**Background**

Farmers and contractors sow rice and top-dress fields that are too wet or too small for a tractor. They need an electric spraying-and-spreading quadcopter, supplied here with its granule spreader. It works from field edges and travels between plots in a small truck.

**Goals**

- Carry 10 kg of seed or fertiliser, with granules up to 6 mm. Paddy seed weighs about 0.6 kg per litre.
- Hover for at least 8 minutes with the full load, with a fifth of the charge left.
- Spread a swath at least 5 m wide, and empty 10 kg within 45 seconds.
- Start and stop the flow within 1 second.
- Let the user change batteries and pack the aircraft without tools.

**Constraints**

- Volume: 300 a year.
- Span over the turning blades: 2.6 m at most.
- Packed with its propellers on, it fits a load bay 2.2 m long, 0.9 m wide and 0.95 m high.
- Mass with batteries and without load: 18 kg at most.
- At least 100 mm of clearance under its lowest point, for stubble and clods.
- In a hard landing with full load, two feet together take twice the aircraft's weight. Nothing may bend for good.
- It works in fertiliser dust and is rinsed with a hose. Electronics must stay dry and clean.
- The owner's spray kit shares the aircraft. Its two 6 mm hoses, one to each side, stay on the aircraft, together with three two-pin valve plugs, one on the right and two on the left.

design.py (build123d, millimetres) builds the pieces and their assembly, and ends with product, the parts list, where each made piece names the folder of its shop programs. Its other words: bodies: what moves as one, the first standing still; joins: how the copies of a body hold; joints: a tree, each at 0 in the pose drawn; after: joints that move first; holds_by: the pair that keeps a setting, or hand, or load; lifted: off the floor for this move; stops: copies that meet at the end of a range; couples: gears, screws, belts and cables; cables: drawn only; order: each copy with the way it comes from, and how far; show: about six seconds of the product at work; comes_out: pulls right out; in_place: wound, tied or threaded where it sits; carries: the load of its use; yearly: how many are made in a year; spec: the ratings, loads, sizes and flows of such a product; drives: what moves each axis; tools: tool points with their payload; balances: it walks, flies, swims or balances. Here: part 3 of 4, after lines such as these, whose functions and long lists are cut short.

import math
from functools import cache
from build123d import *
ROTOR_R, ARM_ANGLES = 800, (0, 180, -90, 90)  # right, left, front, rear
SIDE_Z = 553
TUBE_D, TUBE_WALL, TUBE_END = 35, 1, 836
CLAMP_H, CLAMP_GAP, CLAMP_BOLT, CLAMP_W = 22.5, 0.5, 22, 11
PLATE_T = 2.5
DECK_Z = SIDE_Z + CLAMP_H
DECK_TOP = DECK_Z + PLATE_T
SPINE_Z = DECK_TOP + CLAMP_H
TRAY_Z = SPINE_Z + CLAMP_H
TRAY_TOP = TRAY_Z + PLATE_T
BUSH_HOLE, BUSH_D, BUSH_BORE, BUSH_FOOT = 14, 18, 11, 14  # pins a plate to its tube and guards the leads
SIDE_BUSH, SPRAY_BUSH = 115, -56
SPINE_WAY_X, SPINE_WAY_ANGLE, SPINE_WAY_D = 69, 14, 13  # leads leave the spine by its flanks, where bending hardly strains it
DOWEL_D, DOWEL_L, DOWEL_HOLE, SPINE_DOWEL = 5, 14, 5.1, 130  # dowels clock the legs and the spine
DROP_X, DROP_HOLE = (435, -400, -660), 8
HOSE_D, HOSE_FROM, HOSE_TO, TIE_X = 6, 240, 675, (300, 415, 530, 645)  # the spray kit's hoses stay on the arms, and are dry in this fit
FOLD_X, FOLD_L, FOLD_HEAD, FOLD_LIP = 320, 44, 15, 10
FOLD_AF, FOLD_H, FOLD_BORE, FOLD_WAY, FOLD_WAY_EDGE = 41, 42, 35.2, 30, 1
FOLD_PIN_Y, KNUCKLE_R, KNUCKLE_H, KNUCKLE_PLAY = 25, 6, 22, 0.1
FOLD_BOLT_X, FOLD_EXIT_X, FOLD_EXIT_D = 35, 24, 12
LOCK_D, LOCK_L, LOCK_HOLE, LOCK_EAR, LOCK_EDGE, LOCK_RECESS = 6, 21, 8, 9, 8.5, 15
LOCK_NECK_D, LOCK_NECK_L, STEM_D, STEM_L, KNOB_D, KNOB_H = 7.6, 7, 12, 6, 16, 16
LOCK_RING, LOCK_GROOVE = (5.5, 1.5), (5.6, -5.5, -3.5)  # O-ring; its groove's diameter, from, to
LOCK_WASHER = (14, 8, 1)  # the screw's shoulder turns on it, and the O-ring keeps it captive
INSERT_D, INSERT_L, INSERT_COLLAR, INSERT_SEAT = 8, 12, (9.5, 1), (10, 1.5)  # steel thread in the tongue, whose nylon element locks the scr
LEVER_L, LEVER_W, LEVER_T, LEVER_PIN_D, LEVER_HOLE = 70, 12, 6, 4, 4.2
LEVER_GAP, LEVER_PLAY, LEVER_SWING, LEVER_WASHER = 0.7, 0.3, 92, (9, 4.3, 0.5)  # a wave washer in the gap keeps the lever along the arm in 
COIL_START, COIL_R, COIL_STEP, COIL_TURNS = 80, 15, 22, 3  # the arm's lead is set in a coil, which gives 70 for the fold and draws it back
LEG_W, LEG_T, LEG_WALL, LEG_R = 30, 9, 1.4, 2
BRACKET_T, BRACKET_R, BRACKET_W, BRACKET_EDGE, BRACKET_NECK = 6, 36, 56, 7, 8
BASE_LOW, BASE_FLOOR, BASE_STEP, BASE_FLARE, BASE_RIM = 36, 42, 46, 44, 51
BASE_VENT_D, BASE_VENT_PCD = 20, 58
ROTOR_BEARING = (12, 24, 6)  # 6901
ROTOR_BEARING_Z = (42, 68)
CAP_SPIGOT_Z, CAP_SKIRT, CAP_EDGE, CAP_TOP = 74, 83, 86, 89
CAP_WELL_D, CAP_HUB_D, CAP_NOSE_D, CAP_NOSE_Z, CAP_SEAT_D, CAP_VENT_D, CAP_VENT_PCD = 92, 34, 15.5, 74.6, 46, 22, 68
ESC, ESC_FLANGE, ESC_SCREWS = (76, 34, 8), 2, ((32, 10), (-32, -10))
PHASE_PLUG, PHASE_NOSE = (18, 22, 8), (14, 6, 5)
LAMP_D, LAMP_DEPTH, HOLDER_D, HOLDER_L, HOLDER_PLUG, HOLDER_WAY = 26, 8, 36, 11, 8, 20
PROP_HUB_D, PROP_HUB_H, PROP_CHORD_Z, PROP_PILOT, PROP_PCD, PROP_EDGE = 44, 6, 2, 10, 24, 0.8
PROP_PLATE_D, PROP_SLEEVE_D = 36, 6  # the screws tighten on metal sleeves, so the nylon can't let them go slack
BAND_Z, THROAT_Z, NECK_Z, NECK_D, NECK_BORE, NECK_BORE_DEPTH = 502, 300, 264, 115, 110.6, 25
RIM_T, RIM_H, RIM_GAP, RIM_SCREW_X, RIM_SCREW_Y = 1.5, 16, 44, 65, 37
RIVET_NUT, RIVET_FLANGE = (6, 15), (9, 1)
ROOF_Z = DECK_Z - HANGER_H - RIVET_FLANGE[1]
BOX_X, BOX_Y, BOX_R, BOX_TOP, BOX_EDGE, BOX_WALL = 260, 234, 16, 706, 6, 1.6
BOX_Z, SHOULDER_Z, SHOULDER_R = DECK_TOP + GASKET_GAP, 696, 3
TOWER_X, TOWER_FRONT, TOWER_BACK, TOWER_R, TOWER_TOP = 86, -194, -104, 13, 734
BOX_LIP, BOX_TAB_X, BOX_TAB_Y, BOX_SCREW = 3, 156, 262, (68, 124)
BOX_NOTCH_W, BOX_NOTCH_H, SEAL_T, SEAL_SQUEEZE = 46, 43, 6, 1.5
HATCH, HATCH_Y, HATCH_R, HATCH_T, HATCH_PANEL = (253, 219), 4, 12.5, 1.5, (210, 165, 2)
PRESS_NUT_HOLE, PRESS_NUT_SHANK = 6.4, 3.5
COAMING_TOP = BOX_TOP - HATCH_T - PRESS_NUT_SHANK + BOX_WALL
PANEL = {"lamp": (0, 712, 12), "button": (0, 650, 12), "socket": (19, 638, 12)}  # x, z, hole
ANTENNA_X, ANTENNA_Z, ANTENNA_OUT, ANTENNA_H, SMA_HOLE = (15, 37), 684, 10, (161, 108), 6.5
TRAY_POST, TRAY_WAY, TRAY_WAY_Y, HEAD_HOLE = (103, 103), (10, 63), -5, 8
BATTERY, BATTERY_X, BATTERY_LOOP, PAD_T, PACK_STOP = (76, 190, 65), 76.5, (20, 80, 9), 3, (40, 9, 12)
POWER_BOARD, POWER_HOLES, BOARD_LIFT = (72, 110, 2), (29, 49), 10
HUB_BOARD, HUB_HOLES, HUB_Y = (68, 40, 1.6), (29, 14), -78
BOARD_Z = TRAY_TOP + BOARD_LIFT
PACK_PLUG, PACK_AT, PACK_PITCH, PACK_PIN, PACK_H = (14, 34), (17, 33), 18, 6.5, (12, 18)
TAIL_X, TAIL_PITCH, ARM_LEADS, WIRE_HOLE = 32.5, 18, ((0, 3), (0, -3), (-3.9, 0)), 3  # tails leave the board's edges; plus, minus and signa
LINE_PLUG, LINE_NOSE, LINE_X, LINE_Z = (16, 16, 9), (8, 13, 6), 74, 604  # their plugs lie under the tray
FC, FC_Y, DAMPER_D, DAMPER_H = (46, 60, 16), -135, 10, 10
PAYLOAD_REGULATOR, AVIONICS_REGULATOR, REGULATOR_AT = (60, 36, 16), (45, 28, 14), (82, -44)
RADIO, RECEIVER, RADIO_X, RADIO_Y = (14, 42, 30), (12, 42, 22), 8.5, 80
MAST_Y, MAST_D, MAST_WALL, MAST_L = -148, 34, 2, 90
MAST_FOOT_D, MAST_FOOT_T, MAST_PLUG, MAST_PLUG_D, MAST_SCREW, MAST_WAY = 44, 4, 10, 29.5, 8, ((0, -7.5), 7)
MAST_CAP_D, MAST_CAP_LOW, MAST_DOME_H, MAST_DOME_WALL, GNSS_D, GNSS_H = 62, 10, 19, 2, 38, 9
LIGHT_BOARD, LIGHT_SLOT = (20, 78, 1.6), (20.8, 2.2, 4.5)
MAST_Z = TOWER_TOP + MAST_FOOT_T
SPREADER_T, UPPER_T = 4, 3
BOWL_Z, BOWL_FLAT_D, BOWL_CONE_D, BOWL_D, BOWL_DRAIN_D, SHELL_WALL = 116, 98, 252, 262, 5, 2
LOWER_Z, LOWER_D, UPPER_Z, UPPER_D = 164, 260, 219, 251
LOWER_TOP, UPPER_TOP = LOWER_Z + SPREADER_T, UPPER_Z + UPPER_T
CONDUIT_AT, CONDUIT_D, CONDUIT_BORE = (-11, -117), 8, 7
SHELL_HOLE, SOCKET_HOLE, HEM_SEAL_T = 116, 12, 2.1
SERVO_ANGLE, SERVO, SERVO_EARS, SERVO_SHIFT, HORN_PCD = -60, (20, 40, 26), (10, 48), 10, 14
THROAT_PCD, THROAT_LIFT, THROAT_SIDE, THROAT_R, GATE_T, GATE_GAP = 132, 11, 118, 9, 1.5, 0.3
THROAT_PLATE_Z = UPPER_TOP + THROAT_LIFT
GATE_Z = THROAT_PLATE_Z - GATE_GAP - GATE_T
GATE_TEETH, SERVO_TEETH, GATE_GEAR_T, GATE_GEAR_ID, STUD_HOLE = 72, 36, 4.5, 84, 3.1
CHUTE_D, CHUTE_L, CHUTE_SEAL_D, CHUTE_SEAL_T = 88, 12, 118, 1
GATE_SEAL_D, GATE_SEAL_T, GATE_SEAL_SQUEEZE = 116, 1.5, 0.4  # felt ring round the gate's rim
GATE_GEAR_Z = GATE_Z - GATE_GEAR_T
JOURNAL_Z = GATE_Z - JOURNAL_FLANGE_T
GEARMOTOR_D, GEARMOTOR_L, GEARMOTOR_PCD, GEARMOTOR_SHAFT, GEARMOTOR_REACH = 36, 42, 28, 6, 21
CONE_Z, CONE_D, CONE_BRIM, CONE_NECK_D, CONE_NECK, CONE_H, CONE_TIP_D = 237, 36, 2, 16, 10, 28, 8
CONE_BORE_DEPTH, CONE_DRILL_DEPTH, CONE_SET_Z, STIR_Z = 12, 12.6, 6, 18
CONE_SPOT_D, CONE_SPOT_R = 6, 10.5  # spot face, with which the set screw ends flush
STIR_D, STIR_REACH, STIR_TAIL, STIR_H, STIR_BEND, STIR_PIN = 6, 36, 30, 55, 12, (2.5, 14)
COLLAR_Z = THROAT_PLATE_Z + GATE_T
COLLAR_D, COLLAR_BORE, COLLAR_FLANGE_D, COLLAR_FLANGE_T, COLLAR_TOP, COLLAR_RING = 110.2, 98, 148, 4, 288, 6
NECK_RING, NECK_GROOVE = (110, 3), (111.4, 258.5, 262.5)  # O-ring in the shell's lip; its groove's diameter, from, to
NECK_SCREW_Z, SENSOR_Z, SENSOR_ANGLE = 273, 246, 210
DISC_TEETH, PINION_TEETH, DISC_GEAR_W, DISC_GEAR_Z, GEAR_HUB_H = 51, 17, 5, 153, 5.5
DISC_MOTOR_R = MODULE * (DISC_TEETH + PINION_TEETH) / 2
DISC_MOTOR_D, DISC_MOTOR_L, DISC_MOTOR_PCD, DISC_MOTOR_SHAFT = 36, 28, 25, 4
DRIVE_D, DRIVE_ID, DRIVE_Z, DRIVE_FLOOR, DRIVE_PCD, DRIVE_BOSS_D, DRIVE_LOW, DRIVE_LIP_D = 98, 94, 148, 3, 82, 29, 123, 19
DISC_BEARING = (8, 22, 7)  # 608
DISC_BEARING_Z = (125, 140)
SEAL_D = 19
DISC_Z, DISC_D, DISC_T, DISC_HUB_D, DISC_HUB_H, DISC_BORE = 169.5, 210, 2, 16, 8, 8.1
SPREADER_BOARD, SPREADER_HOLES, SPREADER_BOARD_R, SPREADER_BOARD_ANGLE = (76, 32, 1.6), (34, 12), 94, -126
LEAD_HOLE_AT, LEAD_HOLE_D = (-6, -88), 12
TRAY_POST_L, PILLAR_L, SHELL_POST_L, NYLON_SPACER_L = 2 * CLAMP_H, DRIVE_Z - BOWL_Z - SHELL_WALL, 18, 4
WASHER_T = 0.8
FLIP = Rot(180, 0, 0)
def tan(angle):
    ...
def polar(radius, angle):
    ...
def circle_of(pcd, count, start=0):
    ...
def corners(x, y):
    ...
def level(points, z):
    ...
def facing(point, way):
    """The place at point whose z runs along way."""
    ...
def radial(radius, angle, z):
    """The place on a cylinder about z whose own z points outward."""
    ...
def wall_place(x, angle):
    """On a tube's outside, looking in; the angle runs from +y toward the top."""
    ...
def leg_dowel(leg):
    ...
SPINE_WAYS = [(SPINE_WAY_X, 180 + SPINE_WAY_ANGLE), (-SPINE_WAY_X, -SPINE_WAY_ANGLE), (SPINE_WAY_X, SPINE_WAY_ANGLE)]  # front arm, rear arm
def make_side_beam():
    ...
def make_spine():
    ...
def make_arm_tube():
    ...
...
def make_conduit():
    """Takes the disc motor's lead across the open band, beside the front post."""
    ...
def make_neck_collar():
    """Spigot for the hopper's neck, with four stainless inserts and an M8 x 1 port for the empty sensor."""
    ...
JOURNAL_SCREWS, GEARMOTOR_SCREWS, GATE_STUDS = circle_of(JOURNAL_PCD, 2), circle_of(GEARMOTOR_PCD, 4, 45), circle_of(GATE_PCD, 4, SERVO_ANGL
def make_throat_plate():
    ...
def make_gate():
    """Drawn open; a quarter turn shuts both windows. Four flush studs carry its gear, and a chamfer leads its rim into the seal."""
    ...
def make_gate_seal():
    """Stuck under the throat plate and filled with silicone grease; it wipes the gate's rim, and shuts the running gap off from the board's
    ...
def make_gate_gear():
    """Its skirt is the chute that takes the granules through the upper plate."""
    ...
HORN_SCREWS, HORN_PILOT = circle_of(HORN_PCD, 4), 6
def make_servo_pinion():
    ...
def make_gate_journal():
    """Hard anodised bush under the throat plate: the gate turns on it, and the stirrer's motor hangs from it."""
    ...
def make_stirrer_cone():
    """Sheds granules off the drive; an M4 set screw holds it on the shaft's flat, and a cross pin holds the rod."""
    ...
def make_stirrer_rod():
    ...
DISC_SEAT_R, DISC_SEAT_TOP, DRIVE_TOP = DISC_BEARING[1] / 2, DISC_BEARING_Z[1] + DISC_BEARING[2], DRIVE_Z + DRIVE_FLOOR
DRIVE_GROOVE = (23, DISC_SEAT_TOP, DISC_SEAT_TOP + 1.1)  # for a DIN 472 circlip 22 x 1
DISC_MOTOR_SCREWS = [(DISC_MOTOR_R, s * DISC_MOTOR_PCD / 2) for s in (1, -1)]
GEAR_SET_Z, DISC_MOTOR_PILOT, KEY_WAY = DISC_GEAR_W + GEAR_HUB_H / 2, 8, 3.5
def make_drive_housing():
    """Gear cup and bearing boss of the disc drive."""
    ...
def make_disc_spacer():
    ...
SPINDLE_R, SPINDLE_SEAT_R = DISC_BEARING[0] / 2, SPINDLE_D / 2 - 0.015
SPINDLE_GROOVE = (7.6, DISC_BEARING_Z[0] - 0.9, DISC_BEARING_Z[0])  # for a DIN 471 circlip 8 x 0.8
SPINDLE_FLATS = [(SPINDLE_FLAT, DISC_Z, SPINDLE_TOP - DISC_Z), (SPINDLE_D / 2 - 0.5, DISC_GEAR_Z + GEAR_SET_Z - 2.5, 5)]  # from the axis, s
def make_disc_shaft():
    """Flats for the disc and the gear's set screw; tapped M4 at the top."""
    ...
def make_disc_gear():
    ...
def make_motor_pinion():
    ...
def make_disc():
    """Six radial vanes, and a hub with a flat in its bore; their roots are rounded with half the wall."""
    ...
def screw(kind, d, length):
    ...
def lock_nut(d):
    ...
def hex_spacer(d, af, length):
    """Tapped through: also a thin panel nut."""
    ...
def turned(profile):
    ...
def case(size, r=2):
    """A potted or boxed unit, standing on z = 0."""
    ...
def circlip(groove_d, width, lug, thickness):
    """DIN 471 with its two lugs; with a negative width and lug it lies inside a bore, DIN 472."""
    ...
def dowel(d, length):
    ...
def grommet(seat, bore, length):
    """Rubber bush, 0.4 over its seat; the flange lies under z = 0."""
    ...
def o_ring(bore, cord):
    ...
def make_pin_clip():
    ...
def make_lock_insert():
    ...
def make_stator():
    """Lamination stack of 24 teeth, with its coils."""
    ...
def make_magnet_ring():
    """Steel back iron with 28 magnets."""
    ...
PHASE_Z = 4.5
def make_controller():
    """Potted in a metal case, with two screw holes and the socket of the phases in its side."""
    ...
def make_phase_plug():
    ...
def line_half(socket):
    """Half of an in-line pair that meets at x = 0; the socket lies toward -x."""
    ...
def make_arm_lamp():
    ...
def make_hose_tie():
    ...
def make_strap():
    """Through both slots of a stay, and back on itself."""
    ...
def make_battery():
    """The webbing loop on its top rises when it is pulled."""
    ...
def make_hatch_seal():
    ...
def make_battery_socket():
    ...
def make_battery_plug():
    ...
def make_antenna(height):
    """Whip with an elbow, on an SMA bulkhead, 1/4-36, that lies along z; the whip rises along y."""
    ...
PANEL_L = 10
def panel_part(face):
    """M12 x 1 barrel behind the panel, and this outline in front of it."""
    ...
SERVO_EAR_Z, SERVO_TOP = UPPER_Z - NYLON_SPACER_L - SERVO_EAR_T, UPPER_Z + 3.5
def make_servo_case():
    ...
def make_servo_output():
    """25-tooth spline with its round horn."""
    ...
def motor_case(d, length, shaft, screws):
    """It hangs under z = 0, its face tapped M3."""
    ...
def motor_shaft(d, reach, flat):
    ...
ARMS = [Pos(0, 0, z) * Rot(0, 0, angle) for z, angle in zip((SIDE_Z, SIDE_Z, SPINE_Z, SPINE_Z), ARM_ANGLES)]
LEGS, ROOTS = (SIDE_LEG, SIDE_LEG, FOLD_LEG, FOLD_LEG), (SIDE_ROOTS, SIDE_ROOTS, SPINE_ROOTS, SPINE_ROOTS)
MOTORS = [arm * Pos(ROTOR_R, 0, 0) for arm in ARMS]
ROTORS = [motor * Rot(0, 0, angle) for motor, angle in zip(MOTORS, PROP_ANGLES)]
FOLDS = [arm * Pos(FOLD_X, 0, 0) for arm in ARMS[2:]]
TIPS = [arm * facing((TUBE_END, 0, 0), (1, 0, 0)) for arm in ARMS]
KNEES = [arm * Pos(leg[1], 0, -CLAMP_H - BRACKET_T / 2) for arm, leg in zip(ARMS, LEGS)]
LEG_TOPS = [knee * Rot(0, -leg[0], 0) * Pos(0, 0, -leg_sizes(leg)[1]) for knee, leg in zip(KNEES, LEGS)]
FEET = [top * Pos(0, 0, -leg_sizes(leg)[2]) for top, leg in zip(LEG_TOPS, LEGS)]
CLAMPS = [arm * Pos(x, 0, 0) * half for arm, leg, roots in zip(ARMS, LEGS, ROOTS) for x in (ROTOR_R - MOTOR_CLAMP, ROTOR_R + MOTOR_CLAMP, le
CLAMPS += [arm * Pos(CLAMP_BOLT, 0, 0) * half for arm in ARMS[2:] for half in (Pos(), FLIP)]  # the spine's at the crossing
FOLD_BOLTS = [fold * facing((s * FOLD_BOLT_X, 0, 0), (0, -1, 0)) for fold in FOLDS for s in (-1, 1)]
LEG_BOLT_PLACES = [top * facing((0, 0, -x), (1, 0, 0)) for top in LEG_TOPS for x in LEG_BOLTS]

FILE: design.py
DECK_BOLTS = level(SIDE_BOLTS, DECK_TOP + WASHER_T) + level([point for point in SPINE_BOLTS if point not in TRAY_BOLTS], TRAY_Z)
LOCKS = [fold * LOCK_PLACE * Pos(0, 0, LOCK_WASHER[2]) for fold in FOLDS]
LEVERS = [lock * Plane((0, 0, LEVER_Z), x_dir=(0, 0, 1), z_dir=(0, 1, 0)).location for lock in LOCKS]
SPINE_GROMMETS = [ARMS[2] * wall_place(x, angle) for x, angle in SPINE_WAYS]
LINES = [Pos(side * LINE_X, y, LINE_Z) * Rot(0, 0, 90 - 90 * side) for side, y in TAILS]
BOX_PLACE, MAST_TOP = Pos(0, 0, BOX_Z), MAST_Z + MAST_L
PANELS = [BOX_PLACE * panel_place(name) for name in PANEL]
ANTENNAS = [BOX_PLACE * place for place in ANTENNA_HOLES]
SPINE_SEALS = [Plane((0, y + SEAL_T / 2, SPINE_Z), x_dir=(1, 0, 0), z_dir=(0, -1, 0)).location for y in (TOWER_FRONT + BOX_WALL, BOX_Y / 2 - BOX_WALL)]
BATTERY_XS = (BATTERY_X, -BATTERY_X)
BOARD_TOP, HUB_TOP, FC_Z = BOARD_Z + POWER_BOARD[2], BOARD_Z + HUB_BOARD[2], TRAY_TOP + DAMPER_H

LIGHT_Z, MAST_PLATE_Z = MAST_Z + MAST_PLUG - LIGHT_SLOT[2], TOWER_TOP - BOX_WALL - PLATE_T
DROPS = [[(435, 520), (451, 498), (456, 475)], [(-400, 522), (-397, 511), (-397, 500)], [(-660, 525), (-672, 512), (-684, 496)]]  # x, z of each hanging lead
DROP_PLUGS = [facing((b[0], 0, b[1]), (b[0] - a[0], 0, b[1] - a[1])) for _, a, b in DROPS]
HORN_PLACE = SERVO_PLACE * Rot(0, 0, 180 / SERVO_TEETH)
DISC_MOTOR_PLACE, GEARMOTOR_PLACE = Pos(DISC_MOTOR_R, 0, DRIVE_Z), Pos(0, 0, JOURNAL_Z)
DISC_MOTOR_HOLES = circle_of(DISC_MOTOR_PCD, 2, 90)
SPREADER_BOARD_Z = UPPER_TOP + NYLON_SPACER_L
SPREADER_BOARD_TOP = SPREADER_BOARD_Z + SPREADER_BOARD[2]
DISC_ESC, DISC_ESC_AT = (18, 32, 6), (CONDUIT_AT[0], -74)
SENSOR_L, PLUG_L = 30, 24


def on(points, z, turn=Pos(), places=(Pos(),)):
    """A place for each of points at height z, in each of places."""
    return [place * Pos(x, y, z) * turn for place in places for x, y in points]


def up(places, z, turn=Pos()):
    return [place * Pos(0, 0, z) * turn for place in places]


if __name__ == "__main__":
    tube_clamp, lead_bush, hanger, post, rim, arm_tube = make_tube_clamp(), make_lead_bush(), make_hanger(), make_post(), make_rim(), make_arm_tube()
    filler_lid, spine_seal, strap_stay, rotor_shim, throat_spacer = make_filler_lid(), make_spine_seal(), make_strap_stay(), make_rotor_shim(), make_throat_spacer()
    fold_root, fold_tongue, fold_pin, lock_screw, pin_clip = make_fold_root(), make_fold_tongue(), make_fold_pin(), make_lock_screw(), make_pin_clip()
    lock_lever, lock_insert, lock_washer, lever_washer, lever_pin = make_lock_lever(), make_lock_insert(), sleeve(*LOCK_WASHER), sleeve(*LEVER_WASHER), dowel(LEVER_PIN_D, KNOB_D)
    side_leg_bracket, side_leg, side_foot = make_side_leg_bracket(), make_side_leg(), make_side_foot()
    fold_leg_bracket, fold_leg, fold_foot = make_fold_leg_bracket(), make_fold_leg(), make_fold_foot()
    motor_mount, motor_base, rotor_spacer, rotor_cap, rotor_shaft = make_motor_mount(), make_motor_base(), make_rotor_spacer(), make_rotor_cap(), make_rotor_shaft()
    stator, magnet_ring, controller, phase_plug = make_stator(), make_magnet_ring(), make_controller(), make_phase_plug()
    propeller_cw, propeller_ccw, prop_plate = make_propeller_cw(), make_propeller_ccw(), make_prop_plate()
    lamp_holder, arm_lamp, hose_tie, strap, battery_pad, pack_stop = make_lamp_holder(), make_arm_lamp(), make_hose_tie(), make_strap(), make_battery_pad(), make_pack_stop()
    battery_socket, battery_plug, battery, line_socket, line_plug = make_battery_socket(), make_battery_plug(), make_battery(), line_half(True), line_half(False)
    rotor_outer, rotor_inner, disc_outer, disc_inner = sleeve(24, 16.4, 6), sleeve(15.8, 12, 6), sleeve(22, 13.1, 7), sleeve(12.5, 8, 7)
    base_circlip, shaft_circlip, wave_washer = circlip(BASE_GROOVE[0], -2.6, -4.4, 1.2), circlip(SHAFT_GROOVE[0], 1.8, 3.3, 1), sleeve(15.8, 12.2, CAP_NOSE_Z - SEAT_TOP)
    washer, prop_sleeve, nylon_spacer = sleeve(9, 4.3, WASHER_T), sleeve(PROP_SLEEVE_D, 4.3, PROP_HUB_H), sleeve(6, 3.2, NYLON_SPACER_L)
    insert = turned([(2, -6), (2.5, -6), (2.5, 0), (2, 0)])
    press_nut = turned([(2, -PRESS_NUT_SHANK), (PRESS_NUT_HOLE / 2, -PRESS_NUT_SHANK), (PRESS_NUT_HOLE / 2, 0), (4.5, 0), (4.5, 3), (2, 3)])
    rivet_nut = turned([(0, -RIVET_NUT[1]), (RIVET_NUT[0] / 2, -RIVET_NUT[1]), (RIVET_NUT[0] / 2, 0), (RIVET_FLANGE[0] / 2, 0), (RIVET_FLANGE[0] / 2, RIVET_FLANGE[1]), (2, RIVET_FLANGE[1]),
                        (2, 1 - RIVET_NUT[1]), (0, 1 - RIVET_NUT[1])])
    thumb_screw = turned([(0, -8), (1.6, -8), (2, -7.6), (2, 0), (8, 0), (8, 3), (7.5, 3.5), (0, 3.5)])
    stud, lock_ring, dowel_pin = turned([(0, 0), (1.5, 0), (1.5, 11.6), (1.15, 12), (0, 12)]), o_ring(*LOCK_RING), dowel(DOWEL_D, DOWEL_L)
    damper = turned([(0, 0), (DAMPER_D / 2, 0), (DAMPER_D / 2, 2), (3, 3), (4.5, DAMPER_H / 2), (3, DAMPER_H - 3), (DAMPER_D / 2, DAMPER_H - 2), (DAMPER_D / 2, DAMPER_H), (0, DAMPER_H)])
    drop_plug = turned([(0, 0), (3.5, 0), (7.5, 5), (7.5, 16), (5, 20), (0, 20)])
    hose = sleeve(HOSE_D, HOSE_D - 2, HOSE_TO - HOSE_FROM)
    assembly = Compound(children=[
        Pos(0, 0, DECK_Z) * make_deck(),  # Deck-1
        ARMS[0] * make_side_beam(),  # Side beam-1
        ARMS[2] * make_spine(),  # Spine-1
        *[p * tube_clamp for p in CLAMPS],  # Tube clamp
        *[p * lead_bush for p in MOTORS + on(DECK_BUSHES, SIDE_Z)],  # Lead bush
        *[p * grommet(SPINE_WAY_D, 10, 3) for p in SPINE_GROMMETS],  # Spine grommet
        *[p * dowel_pin for p in [knee * Pos(leg_dowel(leg) - leg[1], 0, -BRACKET_T / 2) for knee, leg in zip(KNEES, LEGS)] + [Pos(0, -SPINE_DOWEL, SPINE_Z + BUSH_FOOT)]],  # Dowel
        *[p * screw("cap", 4, 100) for p in on(CROSS_BOLTS, TRAY_Z)],  # Cross bolt
        *[Pos(p) * screw("cap", 4, 55) for p in DECK_BOLTS],  # Deck bolt
        *[p * screw("cap", 4, 60) for p in on(TRAY_BOLTS, TRAY_TOP + WASHER_T)],  # Tray bolt
        *[p * washer for p in on(SIDE_BOLTS, DECK_TOP) + on(TRAY_BOLTS, TRAY_TOP) + on(SPINE_BOLTS, DECK_Z - WASHER_T)],  # Root washer
        *[p * lock_nut(4) for p in on(SIDE_BOLTS + CROSS_BOLTS, SIDE_Z - CLAMP_H, FLIP) + on(SPINE_BOLTS, DECK_Z - WASHER_T, FLIP)],  # Root nut
        *[arm * facing((HOSE_FROM, 0, (TUBE_D + HOSE_D) / 2), (1, 0, 0)) * hose for arm in ARMS[:2]],  # Spray hose
        *[arm * Plane((x, 0, 0), x_dir=(0, 1, 0), z_dir=(1, 0, 0)).location * hose_tie for arm in ARMS[:2] for x in TIE_X],  # Hose tie
        *[p * drop_plug for p in DROP_PLUGS],  # Spray plug
        *[Pos(x, 0, SIDE_Z - TUBE_D / 2) * grommet(DROP_HOLE, 4.2, 3) for x in DROP_X],  # Drop grommet
        *[p * fold_root for p in FOLDS],  # Fold root
        FOLDS[0] * Pos(-FOLD_EXIT_X, 0, -FOLD_AF / 2) * grommet(FOLD_EXIT_D, 8.2, 6),  # Exit grommet-1
        *[p * fold_tongue for p in FOLDS],  # Fold tongue
        *[p * arm_tube for p in ARMS[2:]],  # Arm tube
        *[p * screw("cap", 4, 50) for p in up(FOLD_BOLTS, FOLD_AF / 2)],  # Fold bolt
        *[p * lock_nut(4) for p in up(FOLD_BOLTS, -FOLD_AF / 2, FLIP)],  # Fold nut
        *[p * Pos(0, FOLD_PIN_Y, FOLD_H / 2) * fold_pin for p in FOLDS],  # Fold pin
        *[p * Pos(0, FOLD_PIN_Y, FOLD_H / 2 + PIN_GROOVE[1] + 0.025) * Rot(0, 0, -90) * pin_clip for p in FOLDS],  # Pin clip
        *[p * lock_screw for p in LOCKS],  # Lock screw
        *[p * lock_ring for p in up(LOCKS, sum(LOCK_GROOVE[1:]) / 2)],  # Lock ring
        *[p * lock_washer for p in up(LOCKS, -LOCK_WASHER[2])],  # Thrust washer
        *[p * INSERT_PLACE * lock_insert for p in FOLDS],  # Lock insert
        *[p * lock_lever for p in up(LEVERS, -FORK_W / 2)],  # Lock lever
        *[p * lever_washer for p in up(LEVERS, FORK_W / 2 - LEVER_GAP)],  # Lever wave washer
        *[p * lever_pin for p in up(LEVERS, -KNOB_D / 2)],  # Lever pin
        *[p * side_leg_bracket for p in KNEES[:2]],  # Side leg bracket
        *[p * fold_leg_bracket for p in KNEES[2:]],  # Fold leg bracket
        *[p * side_leg for p in LEG_TOPS[:2]],  # Side leg
        *[p * fold_leg for p in LEG_TOPS[2:]],  # Fold leg
        *[p * side_foot for p in FEET[:2]],  # Side foot
        *[p * fold_foot for p in FEET[2:]],  # Fold foot
        *[knee * p * screw("cap", 4, 50) for knee, leg in zip(KNEES, LEGS) for p in on(bracket_holes(leg), BRACKET_T / 2 + 2 * CLAMP_H)],  # Bracket bolt
        *[p * screw("button", 4, 16) for p in up(LEG_BOLT_PLACES, LEG_T / 2)],  # Leg bolt
        *[p * lock_nut(4) for p in up(LEG_BOLT_PLACES, -LEG_T / 2, FLIP)],  # Leg nut
        *[p * lamp_holder for p in TIPS],  # Lamp holder
        TIPS[0] * Pos(0, 0, HOLDER_L - LAMP_DEPTH) * arm_lamp,  # Green lamp-1
        TIPS[1] * Pos(0, 0, HOLDER_L - LAMP_DEPTH) * arm_lamp,  # Red lamp-1
        *[p * arm_lamp for p in up(TIPS[2:], HOLDER_L - LAMP_DEPTH)],  # White lamp
        *[p * motor_mount for p in MOTORS],  # Motor mount
        *[p * controller for p in up(MOTORS, MOUNT_FLOOR)],  # Motor controller
        *[p * screw("button", 3, 10) for p in on(ESC_SCREWS, MOUNT_FLOOR + ESC_FLANGE, places=MOTORS)],  # Controller screw
        *[p * lock_nut(3) for p in on(ESC_SCREWS, CLAMP_H, FLIP, MOTORS)],  # Controller nut
        *[p * phase_plug for p in on([(0, ESC[1] / 2)], MOUNT_FLOOR + PHASE_Z, places=MOTORS)],  # Phase plug
        *[p * screw("cap", 4, 55) for p in on(MOUNT_BOLTS, MOUNT_FLOOR, places=MOTORS)],  # Mount bolt
        *[p * lock_nut(4) for p in on(MOUNT_BOLTS, -CLAMP_H, FLIP, MOTORS)],  # Mount nut
        *[p * motor_base for p in MOTORS],  # Motor base
        *[p * screw("cap", 4, 20) for p in on(MOTOR_SCREWS, CLAMP_H, FLIP, MOTORS)],  # Motor screw
        *[p * grommet(BASE_VENT_D, 16, BASE_FLOOR - BASE_LOW) for p in on([(0, BASE_VENT_PCD / 2)], BASE_FLOOR, FLIP, MOTORS)],  # Phase grommet
        *[p * stator for p in MOTORS],  # Stator
        *[p * Pos(0, 0, z) * rotor_outer for p in MOTORS for z in ROTOR_BEARING_Z],  # Rotor bearing outer
        *[p * Pos(0, 0, z) * rotor_inner for p in ROTORS for z in ROTOR_BEARING_Z],  # Rotor bearing inner
        *[p * rotor_spacer for p in up(MOTORS, ROTOR_BEARING_Z[0] + ROTOR_BEARING[2])],  # Rotor spacer
        *[p * base_circlip for p in up(MOTORS, BASE_GROOVE[2] - 1.2)],  # Base circlip
        *[p * rotor_shim for p in up(ROTORS, SHIM_Z)],  # Rotor shim
        *[p * shaft_circlip for p in up(ROTORS, SHAFT_GROOVE[2] - 1)],  # Shaft circlip
        *[p * wave_washer for p in up(ROTORS, SEAT_TOP)],  # Wave washer
        *[p * rotor_shaft for p in ROTORS],  # Rotor shaft
        *[p * rotor_cap for p in ROTORS],  # Rotor cap
        *[p * magnet_ring for p in ROTORS],  # Magnet ring
        *[p * propeller_cw for p in up(ROTORS[:2], CAP_TOP)],  # Propeller CW
        *[p * propeller_ccw for p in up(ROTORS[2:], CAP_TOP)],  # Propeller CCW
        *[p * prop_sleeve for p in on(PROP_SCREWS, CAP_TOP, places=ROTORS)],  # Prop sleeve
        *[p * prop_plate for p in up(ROTORS, CAP_TOP + PROP_HUB_H)],  # Prop plate
        *[p * screw("button", 4, 20) for p in on(PROP_SCREWS, CAP_TOP + PROP_HUB_H + PLATE_T, places=ROTORS)],  # Prop screw
        *[p * hanger for p in HANGERS],  # Hanger
        *[p * screw("button", 4, 12) for p in on(HANGER_SCREWS, DECK_TOP)],  # Hanger screw
        Pos() * make_hopper(),  # Hopper-1
        *[p * rivet_nut for p in on(HOPPER_SCREWS, ROOF_Z)],  # Hopper nut
        *[p * screw("button", 4, 25) for p in on(HOPPER_SCREWS, DECK_TOP)],  # Hopper screw
        *[Rot(0, 0, angle) * rim for angle in (0, 180)],  # Rim
        *[p * screw("button", 4, 12) for p in up(RIM_SCREWS, RIM_T)],  # Rim screw
        *[p * filler_lid for p in on(FILLERS, ROOF_Z)],  # Filler lid
        Pos(0, 0, TRAY_Z) * make_tray(),  # Tray-1
        *[p * hex_spacer(4, 7, TRAY_POST_L) for p in on(corners(*TRAY_POST), DECK_TOP)],  # Tray post
        *[p * screw("button", 4, 12) for p in on(corners(*TRAY_POST), DECK_Z, FLIP)],  # Tray post screw
        *[p * screw("button", 4, 12) for p in on(corners(*TRAY_POST), TRAY_TOP)],  # Tray screw
        *[Pos(x, HATCH_Y, TRAY_TOP) * battery_pad for x in BATTERY_XS],  # Battery pad
        *[Pos(x, HATCH_Y, TRAY_TOP + PAD_T) * battery for x in BATTERY_XS],  # Battery
        *[Pos(x, HATCH_Y + y, TRAY_TOP) * pack_stop for x, y in corners(BATTERY_X, (BATTERY[1] + PACK_STOP[1]) / 2)],  # Pack stop
        *[p * strap_stay for p in on(STAY_SPOTS, TRAY_Z)],  # Strap stay
        *[p * strap for p in on(STAY_SPOTS, TRAY_Z)],  # Battery strap
        *[p * hex_spacer(3, 5.5, BOARD_LIFT) for p in on(BOARD_POSTS, TRAY_TOP)],  # Board post
        *[p * screw("button", 3, 6) for p in on(BOARD_POSTS, TRAY_Z, FLIP)],  # Board post screw
        Pos(0, 0, BOARD_Z) * make_power_board(),  # Power board-1
        Pos(0, HUB_Y, BOARD_Z) * make_hub_board(),  # Hub board-1
        *[p * screw("button", 3, 6) for p in on(BOARD_POSTS[:4], BOARD_TOP) + on(BOARD_POSTS[4:], HUB_TOP)],  # Board screw
        *[p * battery_socket for p in on(PACK_SOCKETS, BOARD_TOP)],  # Battery socket
        *[p * battery_plug for p in on(PACK_SOCKETS, BOARD_TOP + PACK_H[0])],  # Battery plug
        *[p * line_socket for p in LINES[:4]],  # Arm socket
        *[p * line_plug for p in LINES[:4]],  # Arm plug
        LINES[4] * line_socket,  # Payload socket-1
        LINES[4] * line_plug,  # Payload plug-1
        Pos(*REGULATOR_AT, DECK_TOP) * case(PAYLOAD_REGULATOR),  # Payload regulator-1
        Pos(-REGULATOR_AT[0], REGULATOR_AT[1], DECK_TOP) * case(AVIONICS_REGULATOR),  # Avionics regulator-1
        *[Pos(x, FC_Y + y, TRAY_TOP) * damper for x, y in corners(FC[0] / 2 - 7, FC[1] / 2 - 7)],  # Damper
        Pos(0, FC_Y, FC_Z) * case(FC, 4),  # Flight controller-1
        Pos(RADIO_X, RADIO_Y, TRAY_TOP) * case(RADIO),  # Telemetry radio-1
        Pos(-RADIO_X, RADIO_Y, TRAY_TOP) * case(RECEIVER),  # Receiver-1
        Pos(0, 0, DECK_TOP) * make_box_gasket(),  # Box gasket-1
        *[p * spine_seal for p in SPINE_SEALS],  # Spine seal
        BOX_PLACE * make_box(),  # Box-1
        *[p * press_nut for p in on(corners(*BOX_SCREW), DECK_Z, FLIP) + on(HATCH_SCREWS, COAMING_TOP - BOX_WALL, FLIP)],  # Box nut
        *[p * screw("button", 4, 8) for p in on(corners(*BOX_SCREW), BOX_Z + BOX_WALL)],  # Box screw
        Pos(0, 0, SHOULDER_Z) * make_hatch_seal(),  # Hatch seal-1
        Pos(0, 0, HATCH_Z) * make_hatch(),  # Hatch-1
        *[p * thumb_screw for p in on(HATCH_SCREWS, BOX_TOP)],  # Hatch screw
        PANELS[0] * panel_part([(6, 2), (4, 5), (0, 6)]),  # Status lamp-1
        PANELS[1] * panel_part([(5, 2), (5, 4), (0, 4)]),  # Arming button-1
        PANELS[2] * panel_part([(6, 2), (6, 8), (4.5, 8), (4.5, 2), (0, 2)]),  # Service socket-1
        *[p * hex_spacer(12, 14, 2.5) for p in up(PANELS, -BOX_WALL, FLIP) + up([SOCKET_PLACE], -SHELL_WALL - 0.2, FLIP)],  # Panel nut
        ANTENNAS[0] * make_antenna(ANTENNA_H[0]),  # Long antenna-1
        ANTENNAS[1] * make_antenna(ANTENNA_H[1]),  # Short antenna-1
        *[p * hex_spacer(6.35, 8, 2) for p in up(ANTENNAS, -BOX_WALL, FLIP)],  # Antenna nut
        Pos(0, MAST_Y, TOWER_TOP) * make_mast_foot(),  # Mast foot-1
        Pos(0, MAST_Y, MAST_PLATE_Z) * make_mast_plate(),  # Mast plate-1
        *[p * screw("pan", 2.9, 13) for p in on(MAST_SCREWS, MAST_PLATE_Z, FLIP)],  # Mast screw
        Pos(0, MAST_Y + LIGHT_BOARD[2] / 2, LIGHT_Z + LIGHT_BOARD[1] / 2) * Rot(90, 0, 0) * make_light_board(),  # Light board-1
        Pos(0, MAST_Y, MAST_Z) * make_mast_tube(),  # Mast tube-1
        Pos(0, MAST_Y, MAST_TOP) * make_mast_head(),  # Mast head-1
        Pos(0, MAST_Y, MAST_TOP + MAST_CAP_LOW / 2) * turned([(0, 0), (GNSS_D / 2, 0), (GNSS_D / 2, GNSS_H), (0, GNSS_H)]),  # Satellite receiver-1
        Pos(0, MAST_Y, MAST_TOP + MAST_CAP_LOW) * make_mast_dome(),  # Mast dome-1
        Pos() * make_neck_collar(),  # Neck collar-1
        *[radial(COLLAR_D / 2 - 0.1, angle, NECK_SCREW_Z) * insert for angle in NECK_ANGLES],  # Neck insert
        *[radial(NECK_D / 2, angle, NECK_SCREW_Z) * screw("button", 4, 8) for angle in NECK_ANGLES],  # Neck screw
        Pos(0, 0, sum(NECK_GROOVE[1:]) / 2) * o_ring(*NECK_RING),  # Neck ring-1
        radial(COLLAR_BORE / 2, SENSOR_ANGLE, SENSOR_Z) * turned([(0, 0), (4, 0), (4, SENSOR_L - 4), (2.5, SENSOR_L), (0, SENSOR_L)]),  # Empty sensor-1
        radial(NECK_D / 2, SENSOR_ANGLE, SENSOR_Z) * hex_spacer(8, 11, 3),  # Sensor nut-1
        Pos() * make_spreader_shell(),  # Spreader shell-1
        *[p * hex_spacer(4, 7, SHELL_POST_L) for p in on(THROAT_SCREWS, COLLAR_Z + COLLAR_FLANGE_T)],  # Shell post
        *[p * screw("button", 4, 8) for p in on(THROAT_SCREWS, SHELL_TOP)],  # Shell screw
        SOCKET_PLACE * panel_part([(5, 2), (5, 9), (0, 9)]),  # Spreader socket-1
        SOCKET_PLACE * turned([(5, 2), (7, 2), (7, 12), (6, 13), (5, PLUG_L), (0, PLUG_L), (0, 9), (5, 9)]),  # Spreader plug-1
        Pos(0, 0, UPPER_Z) * make_upper_plate(),  # Upper plate-1
        Pos(0, 0, UPPER_Z) * sleeve(UPPER_D + 2 * HEM_SEAL_T, UPPER_D, UPPER_T),  # Hem seal-1
        Pos(0, 0, UPPER_Z - CHUTE_SEAL_T) * make_chute_seal(),  # Chute seal-1
        Pos(*LEAD_HOLE_AT, UPPER_Z) * grommet(LEAD_HOLE_D, 8.2, UPPER_T),  # Lead grommet-1
        *[p * throat_spacer for p in on(THROAT_SCREWS, UPPER_TOP)],  # Throat spacer
        *[p * screw("button", 4, 25) for p in on(THROAT_SCREWS, UPPER_Z, FLIP)],  # Throat screw
        Pos(0, 0, THROAT_PLATE_Z) * make_throat_plate(),  # Throat plate-1
        Pos(0, 0, THROAT_PLATE_Z - GATE_SEAL_T) * make_gate_seal(),  # Gate seal-1
        Pos(0, 0, JOURNAL_Z) * make_gate_journal(),  # Gate journal-1
        *[p * screw("button", 3, 6) for p in on(JOURNAL_SCREWS, COLLAR_Z)],  # Journal screw
        Pos(0, 0, GATE_Z) * make_gate(),  # Gate-1
        Pos(0, 0, GATE_GEAR_Z) * Rot(0, 0, SERVO_ANGLE) * make_gate_gear(),  # Gate gear-1
        *[p * stud for p in on(GATE_STUDS, GATE_Z + GATE_T, FLIP)],  # Gate stud
        *[p * lock_nut(3) for p in on(GATE_STUDS, GATE_GEAR_Z, FLIP)],  # Gate nut
        SERVO_PLACE * make_servo_case(),  # Servo case-1
        HORN_PLACE * make_servo_output(),  # Servo output-1

        HORN_PLACE * Pos(0, 0, GATE_GEAR_Z) * make_servo_pinion(),  # Servo pinion-1
        *[p * screw("button", 3, 8) for p in on(HORN_SCREWS, GATE_Z, places=[HORN_PLACE])],  # Horn screw
        *[p * nylon_spacer for p in on(SERVO_SCREWS, UPPER_Z - NYLON_SPACER_L)],  # Servo spacer
        *[p * screw("button", 3, 16) for p in on(SERVO_SCREWS, UPPER_TOP)],  # Servo screw
        *[p * lock_nut(3) for p in on(SERVO_SCREWS, SERVO_EAR_Z, Rot(0, 0, SERVO_ANGLE) * FLIP)],  # Servo nut
        GEARMOTOR_PLACE * motor_case(GEARMOTOR_D, GEARMOTOR_L, GEARMOTOR_SHAFT, GEARMOTOR_SCREWS),  # Stirrer motor case-1
        GEARMOTOR_PLACE * Rot(0, 0, 90) * motor_shaft(GEARMOTOR_SHAFT, GEARMOTOR_REACH, 10),  # Stirrer motor shaft-1
        *[p * screw("flat", 3, 8) for p in on(GEARMOTOR_SCREWS, GATE_Z - 0.2)],  # Stirrer motor screw
        Pos(0, 0, CONE_Z) * make_stirrer_cone(),  # Stirrer cone-1
        Pos(0, 0, CONE_Z + STIR_Z) * make_stirrer_rod(),  # Stirrer rod-1
        radial(CONE_SPOT_R, 90, CONE_Z + CONE_SET_Z) * screw("set", 4, 8),  # Cone set screw-1
        radial(-STIR_PIN[1] / 2, 90, CONE_Z + STIR_Z) * dowel(*STIR_PIN),  # Rod pin-1
        SPREADER_BOARD_PLACE * Pos(0, 0, SPREADER_BOARD_Z) * make_spreader_board(),  # Spreader board-1
        *[p * nylon_spacer for p in on(SPREADER_BOARD_SCREWS, UPPER_TOP)],  # Board spacer
        *[p * screw("button", 3, 16) for p in on(SPREADER_BOARD_SCREWS, SPREADER_BOARD_TOP)],  # Spreader board screw
        *[p * lock_nut(3) for p in on(SPREADER_BOARD_SCREWS, UPPER_Z, FLIP)],  # Spreader board nut
        *[p * post for p in on(POSTS, LOWER_TOP)],  # Post
        *[p * screw("button", 4, 12) for p in on(POSTS, UPPER_TOP)],  # Upper post screw
        *[p * screw("flat", 4, 12) for p in on(POSTS, LOWER_Z, FLIP)],  # Lower post screw
        Pos(*CONDUIT_AT, LOWER_TOP) * make_conduit(),  # Conduit-1
        Pos(0, 0, LOWER_Z) * make_lower_plate(),  # Lower plate-1
        Pos(0, 0, LOWER_Z) * turned([(SPINDLE_SEAT_R, 3), (7, 2), (8.5, 2), (8.5, 0), (SEAL_D / 2 + 0.125, 0), (SEAL_D / 2 + 0.125, SPREADER_T), (SPINDLE_SEAT_R, SPREADER_T)]),  # Lip seal-1
        Pos() * make_drive_housing(),  # Drive housing-1
        *[p * sleeve(8, 4.3, LOWER_Z - DRIVE_TOP) for p in on(DRIVE_SCREWS, DRIVE_TOP)],  # Drive spacer
        *[p * screw("flat", 4, 30) for p in on(DRIVE_SCREWS, LOWER_TOP)],  # Drive screw
        *[p * hex_spacer(4, 7, PILLAR_L) for p in on(DRIVE_SCREWS, DRIVE_Z - PILLAR_L)],  # Bowl post
        *[Pos(0, 0, z) * disc_outer for z in DISC_BEARING_Z],  # Disc bearing outer
        *[Pos(0, 0, z) * disc_inner for z in DISC_BEARING_Z],  # Disc bearing inner
        Pos(0, 0, DISC_BEARING_Z[0] + DISC_BEARING[2]) * make_disc_spacer(),  # Disc spacer-1
        Pos(0, 0, DRIVE_GROOVE[1]) * circlip(DRIVE_GROOVE[0], -2.5, -4.2, 1),  # Housing circlip-1
        Pos() * make_disc_shaft(),  # Disc shaft-1
        Pos(0, 0, SPINDLE_GROOVE[2] - 0.8) * circlip(SPINDLE_GROOVE[0], 1.5, 3.2, 0.8),  # Disc circlip-1
        Pos(0, 0, DISC_GEAR_Z) * make_disc_gear(),  # Disc gear-1
        radial(SPINDLE_FLATS[1][0] + 6, 0, DISC_GEAR_Z + GEAR_SET_Z) * screw("set", 3, 6),  # Gear set screw-1
        DISC_MOTOR_PLACE * motor_case(DISC_MOTOR_D, DISC_MOTOR_L, DISC_MOTOR_SHAFT, DISC_MOTOR_HOLES),  # Disc motor case-1
        DISC_MOTOR_PLACE * motor_shaft(DISC_MOTOR_SHAFT, 15, 9),  # Disc motor shaft-1
        *[p * screw("button", 3, 6) for p in on(DISC_MOTOR_SCREWS, DRIVE_TOP)],  # Disc motor screw
        Pos(DISC_MOTOR_R, 0, DISC_GEAR_Z) * make_motor_pinion(),  # Motor pinion-1
        Pos(DISC_MOTOR_R, 0, 0) * radial(DISC_MOTOR_SHAFT / 2 + 4.5, 0, DISC_GEAR_Z + GEAR_SET_Z) * screw("set", 3, 5),  # Pinion set screw-1
        Pos(*DISC_ESC_AT, LOWER_Z - DISC_ESC[2]) * case(DISC_ESC),  # Disc controller-1
        Pos(0, 0, DISC_Z) * make_disc(),  # Disc-1
        Pos(0, 0, DISC_Z + DISC_HUB_H) * sleeve(12, 4.3, 1),  # Disc washer-1
        Pos(0, 0, DISC_Z + DISC_HUB_H + 1) * screw("button", 4, 8),  # Disc screw-1
        Pos() * make_spreader_bowl(),  # Spreader bowl-1
        *[p * washer for p in on(DRIVE_SCREWS, BOWL_Z - WASHER_T)],  # Bowl washer
        *[p * screw("cap", 4, 12) for p in on(DRIVE_SCREWS, BOWL_Z - WASHER_T, FLIP)],  # Bowl screw
    ])


# ---------------------------------------------------------------- product
def copies(piece, first, last=None):
    """Copies first to last of a piece; with one number, all that many."""
    return [f"{piece}-{k}" for k in (range(1, first + 1) if last is None else range(first, last + 1))]


def share(piece, arm, each=1):
    """The copies on one arm."""
    return copies(piece, arm * each + 1, (arm + 1) * each)


def one(*pieces):
    return [f"{piece}-1" for piece in pieces]


def clamps(arm, job, half=None):
    """Clamp halves of an arm's "motor", "leg" or "root"; half 0 is the upper."""
    four = share("Tube clamp", 3 * arm + ("motor", "leg", "root").index(job), 4)
    return four if half is None else four[half::2]


def leg_piece(piece, arm):
    return f"{'Side' if arm < 2 else 'Fold'} {piece}-{arm % 2 + 1}"


def spot(place, point=(0, 0, 0)):
    return [round(v, 3) for v in (place * Pos(*point)).position]


def way(place, direction=(0, 0, 1)):
    return [round(v, 6) for v in (place * Pos(*direction)).position - place.position]


def made(piece, material, finish, **more):
    return {piece: {"folder": piece.lower().replace(" ", "_"), "material": material, "finish": finish, **more}}


def unit(name, finish, grams, material="ABS", **more):
    return {"bought": name, "finish": finish, "material": material, "grams": grams, **more}


def thread(male, d, pitch, start, end, at=(0, 0)):
    return {"male": male, "d": d, "pitch": pitch, "from": [*at, start], "to": [*at, end]}


def thread_along(d, pitch, place, length):
    return {"male": False, "d": d, "pitch": pitch, "from": spot(place), "to": spot(place, (0, 0, length))}


def tapped_spacer(d, length):
    return unit(f"hexagon spacer M{d} x {length:g}, tapped through", "aluminium", round(length * d * d / 200, 1), "aluminium 6061-T6", threads=[thread(False, d, {3: 0.5, 4: 0.7}[d], 0, length)])


def standard(name):
    return {"bought": name, "finish": "stainless steel"}


def spring_steel(name, grams):
    return unit(name, "blackened steel", grams, "stainless spring steel 301", flexible=True)


def put(names, direction=(0, 0, 1), travel=80):
    return {"put": [names] if isinstance(names, str) else names, "from": list(direction), "travel": travel}


def group(name, first, *steps):
    return {"group": name, "steps": [{"put": [first] if isinstance(first, str) else first}, *steps]}


def cable(d, finish, points, place=Pos(), beyond_fold="frame"):
    """A lead along straights, each corner rounded to a little over three diameters."""
    points = [Vector(p) for p in points]
    runs = [(b - a).normalized() for a, b in zip(points, points[1:])]
    through = [(points[0], runs[0])]
    for corner, u, v in zip(points[1:], runs, runs[1:]):
        reach = 3.1 * d * tan(u.get_angle(v) / 2)
        through += [(corner - u * reach, u), (corner + v * reach, v)]
    through.append((points[-1], runs[-1]))
    return {"d": d, "finish": finish, "through": [[beyond_fold if p.X > FOLD_X else "frame", spot(place, p), way(place, u)] for p, u in through]}


def cores(d, points, ends, across=(1, 0, 0), pitch=None):
    """Plus, minus and signals, side by side round every corner; each then runs on through its own end points."""
    points = [Vector(p) for p in points]
    runs = [(b - a).normalized() for a, b in zip(points, points[1:])]
    across = (Vector(across) - runs[0] * runs[0].dot(Vector(across))).normalized() * (pitch or 1.1 * d)
    shifts = [across]
    for u, v in zip(runs, runs[1:]):
        mitre = (u + v).normalized()
        shifts.append(across - u * across.dot(mitre) / u.dot(mitre))
        across -= mitre * 2 * across.dot(mitre)
    shifts.append(across)
    shared = points[:-1] if ends[0] else points
    return [cable(d, f"{colour} plastic", [*[p + shift * ((len(ends) - 1) / 2 - k) for p, shift in zip(shared, shifts)], *end])
            for k, (colour, end) in enumerate(zip(("red", "black", "white", "yellow", "green"), ends))]


BELOW = (0, 0, -1)
TUBES = ["Side beam-1", "Side beam-1", "Arm tube-1", "Arm tube-2"]
LAMPS = ["Green lamp-1", "Red lamp-1", "White lamp-1", "White lamp-2"]
PROPS = copies("Propeller CW", 2) + copies("Propeller CCW", 2)
CARRIERS = ["frame", "frame", "front arm", "rear arm"]
PANEL_PARTS = one("Status lamp", "Arming button", "Service socket")
LOCK_TURNS = 360 * (LOCK_L - LOCK_WASHER[2] + FOLD_HEAD - LOCK_EAR)
CROSS_CLAMPS = copies("Tube clamp", len(CLAMPS) - 3, len(CLAMPS))


def rotor_body(arm):
    singles = [share(piece, arm)[0] for piece in ("Magnet ring", "Rotor cap", "Rotor shaft", "Rotor shim", "Shaft circlip", "Wave washer", "Prop plate")]
    return singles + [PROPS[arm]] + share("Rotor bearing inner", arm, 2) + share("Prop screw", arm, 4) + share("Prop sleeve", arm, 4)


def folding_body(arm):
    names = share("Fold tongue", arm - 2) + share("Lock insert", arm - 2) + [TUBES[arm], LAMPS[arm], f"Fold bolt-{2 * arm - 2}", f"Fold nut-{2 * arm - 2}"] + [leg_piece(piece, arm) for piece in ("leg bracket", "leg", "foot")]
    counts = {"Lead bush": 1, "Lamp holder": 1, "Motor mount": 1, "Motor controller": 1, "Motor base": 1, "Phase grommet": 1, "Stator": 1, "Rotor spacer": 1, "Base circlip": 1, "Rotor bearing outer": 2,
              "Leg bolt": 2, "Leg nut": 2, "Bracket bolt": 4, "Mount bolt": 4, "Mount nut": 4, "Motor screw": 4, "Dowel": 1, "Phase plug": 1, "Controller screw": 2, "Controller nut": 2}
    return names + clamps(arm, "motor") + clamps(arm, "leg") + [name for piece, each in counts.items() for name in share(piece, arm, each)]


def arm_joins(arm):
    n = lambda piece: f"{piece}-{arm + 1}"
    return [[n("Lamp holder"), TUBES[arm], "glue"], [LAMPS[arm], n("Lamp holder"), "glue"], [leg_piece("foot", arm), leg_piece("leg", arm), "press"],
            [n("Phase grommet"), n("Motor base"), "press"], [n("Stator"), n("Motor base"), "glue"], [n("Magnet ring"), n("Rotor cap"), "glue"], [n("Rotor shaft"), n("Rotor cap"), "press"],
            [n("Base circlip"), n("Motor base"), "snap"], [n("Shaft circlip"), n("Rotor shaft"), "snap"], [n("Dowel"), leg_piece("leg bracket", arm), "press"],
            [n("Phase plug"), n("Motor controller"), "press"], [n("Arm plug"), n("Arm socket"), "press"], *[[bush, PROPS[arm], "press"] for bush in share("Prop sleeve", arm, 4)],
            *[[ring, n("Motor base"), "press"] for ring in share("Rotor bearing outer", arm, 2)], *[[ring, n("Rotor shaft"), "press"] for ring in share("Rotor bearing inner", arm, 2)]]


def fold_steps(k):
    out, hinge_side, lock_side = way(FOLDS[k], (1, 0, 0)), way(FOLDS[k], (0, 1, 0)), way(FOLDS[k], (0, -1, 0))
    n = lambda piece: f"{piece}-{k + 1}"
    return [put(n("Fold root"), out), put(f"Fold bolt-{2 * k + 1}", lock_side), put(f"Fold nut-{2 * k + 1}", hinge_side),
            group(f"arm {k + 1}", n("Fold tongue"), put(n("Lock insert"), way(LOCKS[k]), 30), put(n("Arm tube"), out), put(f"Fold bolt-{2 * k + 2}", lock_side), put(f"Fold nut-{2 * k + 2}", hinge_side)),
            put(f"@arm {k + 1}", out), put(n("Fold pin")), put(n("Pin clip"), hinge_side, 20),
            group(f"lock {k + 1}", n("Lock screw"), put(n("Lock lever"), way(LOCKS[k]), 30), put(n("Lever wave washer"), way(LEVERS[k], (0, 1, 0)), 30), put(n("Lever pin"), way(LEVERS[k]), 30),
                  put(n("Thrust washer"), out, 30), put(n("Lock ring"), out, 30)),
            put(f"@lock {k + 1}", way(LOCKS[k]), 30)]


def arm_steps(arm):
    n = lambda piece: f"{piece}-{arm + 1}"
    bearing = lambda k: [share("Rotor bearing outer", arm, 2)[k], share("Rotor bearing inner", arm, 2)[k]]
    out, down, face, back = way(ARMS[arm], (1, 0, 0)), way(LEG_TOPS[arm], BELOW), way(LEG_TOPS[arm], (1, 0, 0)), way(LEG_TOPS[arm], (-1, 0, 0))
    return [put(clamps(arm, "leg", 0)), put(clamps(arm, "leg", 1), BELOW), group(f"bracket {arm + 1}", leg_piece("leg bracket", arm), put(n("Dowel"))), put(f"@bracket {arm + 1}", BELOW),
            put(share("Bracket bolt", arm, 4)), put(leg_piece("leg", arm), down), put(share("Leg bolt", arm, 2), face, 30), put(share("Leg nut", arm, 2), back, 20), put(leg_piece("foot", arm), down),
            group(f"mount {arm + 1}", n("Motor mount"), put(n("Motor controller")), put(share("Controller screw", arm, 2)), put(share("Controller nut", arm, 2), BELOW, 20)),
            put(clamps(arm, "motor", 0)), put(n("Lead bush")), put(f"@mount {arm + 1}"), put(clamps(arm, "motor", 1), BELOW),
            put(share("Mount bolt", arm, 4)), put(share("Mount nut", arm, 4), BELOW, 20), put(n("Lamp holder"), out), put(LAMPS[arm], out),
            group(f"bell {arm + 1}", n("Rotor cap"), put(n("Rotor shaft")), put(n("Magnet ring"), BELOW), put(n("Wave washer"), BELOW)),
            # The shaft goes through the upper bearing while a tube in the open bore backs its inner ring; the lower bearing follows, pushed on both rings
            group(f"motor {arm + 1}", n("Motor base"), put(bearing(1), BELOW), put(n("Phase grommet")), put(n("Stator")), put(f"@bell {arm + 1}"),
                  put(n("Rotor spacer"), BELOW), put(bearing(0), BELOW), put(n("Base circlip"), BELOW), put(n("Rotor shim"), BELOW), put(n("Shaft circlip"), BELOW)),
            put(f"@motor {arm + 1}"), put(share("Motor screw", arm, 4), BELOW), put(n("Phase plug"), way(ARMS[arm], (0, 1, 0)), 40)]


LEAD_D, LEAD_LOW, LANE, FLANK_Z = 8, -11, (8.2, -6.2), 4.1  # an arm's lead; its height under a bush, its y and z along a tube, its height in the spine's flank
LINE_END = LINE_X + LINE_PLUG[0]


def tail(side, y):
    """From the power board's edge through the tray to an in-line socket."""
    return cable(LEAD_D, "black rubber", [(side * TAIL_X, y, BOARD_Z), (side * TAIL_X, y, LINE_Z), (side * (LINE_X - LINE_PLUG[0]), y, LINE_Z)])


def into_spine(side):
    """From an in-line plug round a loop, and through the spine's flank to the lane on its far side."""
    return [(TAIL_PITCH, side * LINE_END, LINE_Z - SPINE_Z), (TAIL_PITCH, side * SIDE_BUSH, LINE_Z - SPINE_Z), (SPINE_WAY_X, side * SIDE_BUSH, side * FLANK_Z),
            (SPINE_WAY_X, -side * LANE[0], side * FLANK_Z), (SPINE_WAY_X + 50, -side * LANE[0], side * FLANK_Z)]


def arm_cables(arm):
    """One sheathed lead from the in-line plug to a controller; its three phases and its lamp lead."""
    if arm < 2:
        points = [(LINE_END, 0, LINE_Z - SIDE_Z), (SIDE_BUSH, 0, LINE_Z - SIDE_Z), (SIDE_BUSH, 0, LEAD_LOW), (SIDE_BUSH + 40, 0, LEAD_LOW), (SIDE_BUSH + 80, *LANE)]
    else:
        lane, last = math.degrees(math.atan2(LANE[1], LANE[0])), 4 * COIL_TURNS
        points = into_spine(-1) + [(SPINE_WAY_X + 90, *LANE)] + [(FOLD_X + COIL_START + COIL_STEP * k, *(polar(COIL_R, lane + 90 * k) if 0 < k < last else LANE)) for k in range(last + 1)]
    points += [(ROTOR_R - 85, *LANE), (ROTOR_R - 45, 0, LEAD_LOW), (ROTOR_R - 1.2, 0, LEAD_LOW), (ROTOR_R - 1.2, 0, MOUNT_FLOOR)]
    phases = [[(ROTOR_R + x, y, z) for y, z in ((27, MOUNT_FLOOR + PHASE_Z + PHASE_PLUG[2] / 2), (27, BASE_FLOOR - 2), (34, BASE_RIM))] for x in (-3.6, 0, 3.6)]
    lamp = [(ROTOR_R + 4.2, 0, MOUNT_FLOOR), (ROTOR_R + 4.2, 0, 0), (TUBE_END + HOLDER_L - LAMP_DEPTH, 0, 0)]
    return [cable(d, "black rubber", run, ARMS[arm], CARRIERS[arm]) for d, run in ((LEAD_D, points), *[(3.4, phase) for phase in phases], (2, lamp))]


def spray_lead(k):
    """From the plug under the power board, down the spray bush and along the beam."""
    side, y, (dx, dy), lane = 1 if DROP_X[k] > 0 else -1, TAIL_PITCH + 5 * (k - 1), polar(3.2, -52 - 90 * k), ((-8.5, 0), (-8.5, 0), (8.5, 1))[k]
    x = SPRAY_BUSH + dx
    return cable(4, "black rubber", [(-TAIL_X, y, BOARD_Z), (-TAIL_X, y, DECK_TOP + (20, 29, 20)[k]), (x, dy, DECK_TOP + (6, 15, 6)[k]), (x, dy, SIDE_Z + lane[1]), (x + side * 30, *(lane[0], SIDE_Z + lane[1])),
                                     (side * 150, lane[0], SIDE_Z + lane[1]), (side * 180, lane[0], SIDE_Z + 4), (DROP_X[k] - side * 50, lane[0], SIDE_Z + 4), (DROP_X[k] - side * 20, 0, SIDE_Z + 1),
                                     (DROP_X[k], 0, SIDE_Z + 1), *[(x, 0, z) for x, z in DROPS[k]]])


def box_lead(start, x):
    """The rest of a lead from the box: a slack loop, and down to the flight controller where a hand reaches through the hatch."""
    return [*start, (x, FC_PLUG_Y - 22, FC_TOP + 12), (x, FC_PLUG_Y - 22, FC_TOP + 38), (x, FC_PLUG_Y, FC_TOP + 38), (x, FC_PLUG_Y, FC_TOP)]


def pack_leads(side):
    """Long enough to lift the plug clear before the pack."""
    face, x = side * (BATTERY_X - BATTERY[0] / 2), side * PACK_AT[0]
    near, far = PACK_AT[1] - PACK_PITCH / 2, PACK_AT[1] + PACK_PITCH / 2
    runs = ([(face, -20, LEAD_Z), (x, -20, LEAD_Z), (x, near, LEAD_Z), (x, near, PLUG_TOP)], [(face, -30, LEAD_Z + 4), (side * 4, -30, LEAD_Z + 4), (x, far, LEAD_Z + 4), (x, far, PLUG_TOP)])
    return [cable(6, finish, run) for finish, run in zip(("red rubber", "black rubber")[::side], runs)]


def on_spreader_board(x, y, z=0):
    return spot(SPREADER_BOARD_PLACE, (x, y, SPREADER_BOARD_TOP + z))


def spreader_lead(plug, count, height, points, pitch=2.5):
    """Rises by height from a plug of the spreader board, and runs on through points."""
    return cores(1.5, [on_spreader_board(*SPREADER_PLUGS[plug]), on_spreader_board(*SPREADER_PLUGS[plug], height), *points], [()] * count, way(SPREADER_BOARD_PLACE, (-1, 0, 0)), pitch)


def supply_lead():
    """Five cores from the panel socket, each in an arch on to its pin of the supply plug."""
    x, y = SPREADER_PLUGS["supply"]
    pins = [x + 3.96 * (k - 2) for k in range(5)]
    ends = [[on_spreader_board(pin + 15, 0, 11 + 2 * k), on_spreader_board(pin, y, 23), on_spreader_board(pin, y)] for k, pin in enumerate(pins)]
    return cores(1.6, [spot(SOCKET_PLACE, (0, 0, -PANEL_L)), spot(SOCKET_PLACE, (0, 0, -PANEL_L - 6)), on_spreader_board(52, 11, 3), on_spreader_board(38, 3, 15), on_spreader_board(25, 0, 15)], ends, BELOW, 1.9)


# Where the leads end on the boards, in each board's own x and y
POWER_LOOM, HUB_POWER, HUB_FC, HUB_SUPPLY, HUB_RADIO = (0, -46), (0, 5), (0, -13), (-17.8, -13), (RADIO_X, 15)
SPREADER_PLUGS = {"supply": (-1.5, 10.5), "disc": (29, 0), "servo": (23.5, 11), "stirrer": (13.7, 11), "sensor": (-18.5, 11)}
LIGHT_LEAD = (1.8, 14)  # from the light board's lower edge
FC_TOP, EXIT_Y, PLUG_TOP = FC_Z + FC[2], FOLD_EXIT_X - FOLD_X, BOARD_TOP + sum(PACK_H)
LEAD_Z, FC_PLUG_Y = PLUG_TOP + 18.7, FC_Y + FC[1] / 2 - 6

ANODISED, RED_ANODISED, RED, RED_PAINT, WHITE = "#1c1c1e anodised", "#7d1e2d anodised", "#d01f2a plastic", "#d01f2a paint", "#f1efe8 plastic"
ALLOY, STRONG_ALLOY, STAINLESS = "aluminium 6061-T6", "aluminium 7075-T6", "stainless steel 304"
ROTOR_MOTOR_NAME = "frameless brushless outrunner motor 100 x 25, 44 V 2400 W, 120 rpm per volt"
SERVO_NAME = "sealed low-profile metal-gear servo 40 x 20 x 26, 6 V, 1.5 N m, 180 degrees, with round horn"
STIRRER_NAME = "sealed planetary gear motor 36 mm, 24 V 8 W, 50 rpm, 1 N m"
DISC_MOTOR_NAME = "brushless motor 36 x 28, 24 V 80 W, 3,750 rpm, 0.2 N m"
M12_BARREL = [thread(True, 12, 1, -PANEL_L, 0)]

product = {
    "name": "Seed and fertiliser spreading quadcopter",
    "yearly": 300,
    "pieces": {
        **made("Deck", "phenolic laminate", "#202124 plastic"), **made("Tray", "phenolic laminate", "#202124 plastic"),
        **made("Side beam", STRONG_ALLOY, ANODISED), **made("Spine", STRONG_ALLOY, ANODISED), **made("Arm tube", STRONG_ALLOY, ANODISED),
        **made("Tube clamp", "aluminium A380", "black paint"), **made("Lead bush", "acetal (POM)", "black plastic"),
        **made("Fold root", ALLOY, ANODISED), **made("Fold tongue", ALLOY, ANODISED, threads=[thread_along(INSERT_D, 1, INSERT_PLACE * FLIP, FOLD_HEAD - INSERT_SEAT[1])]),
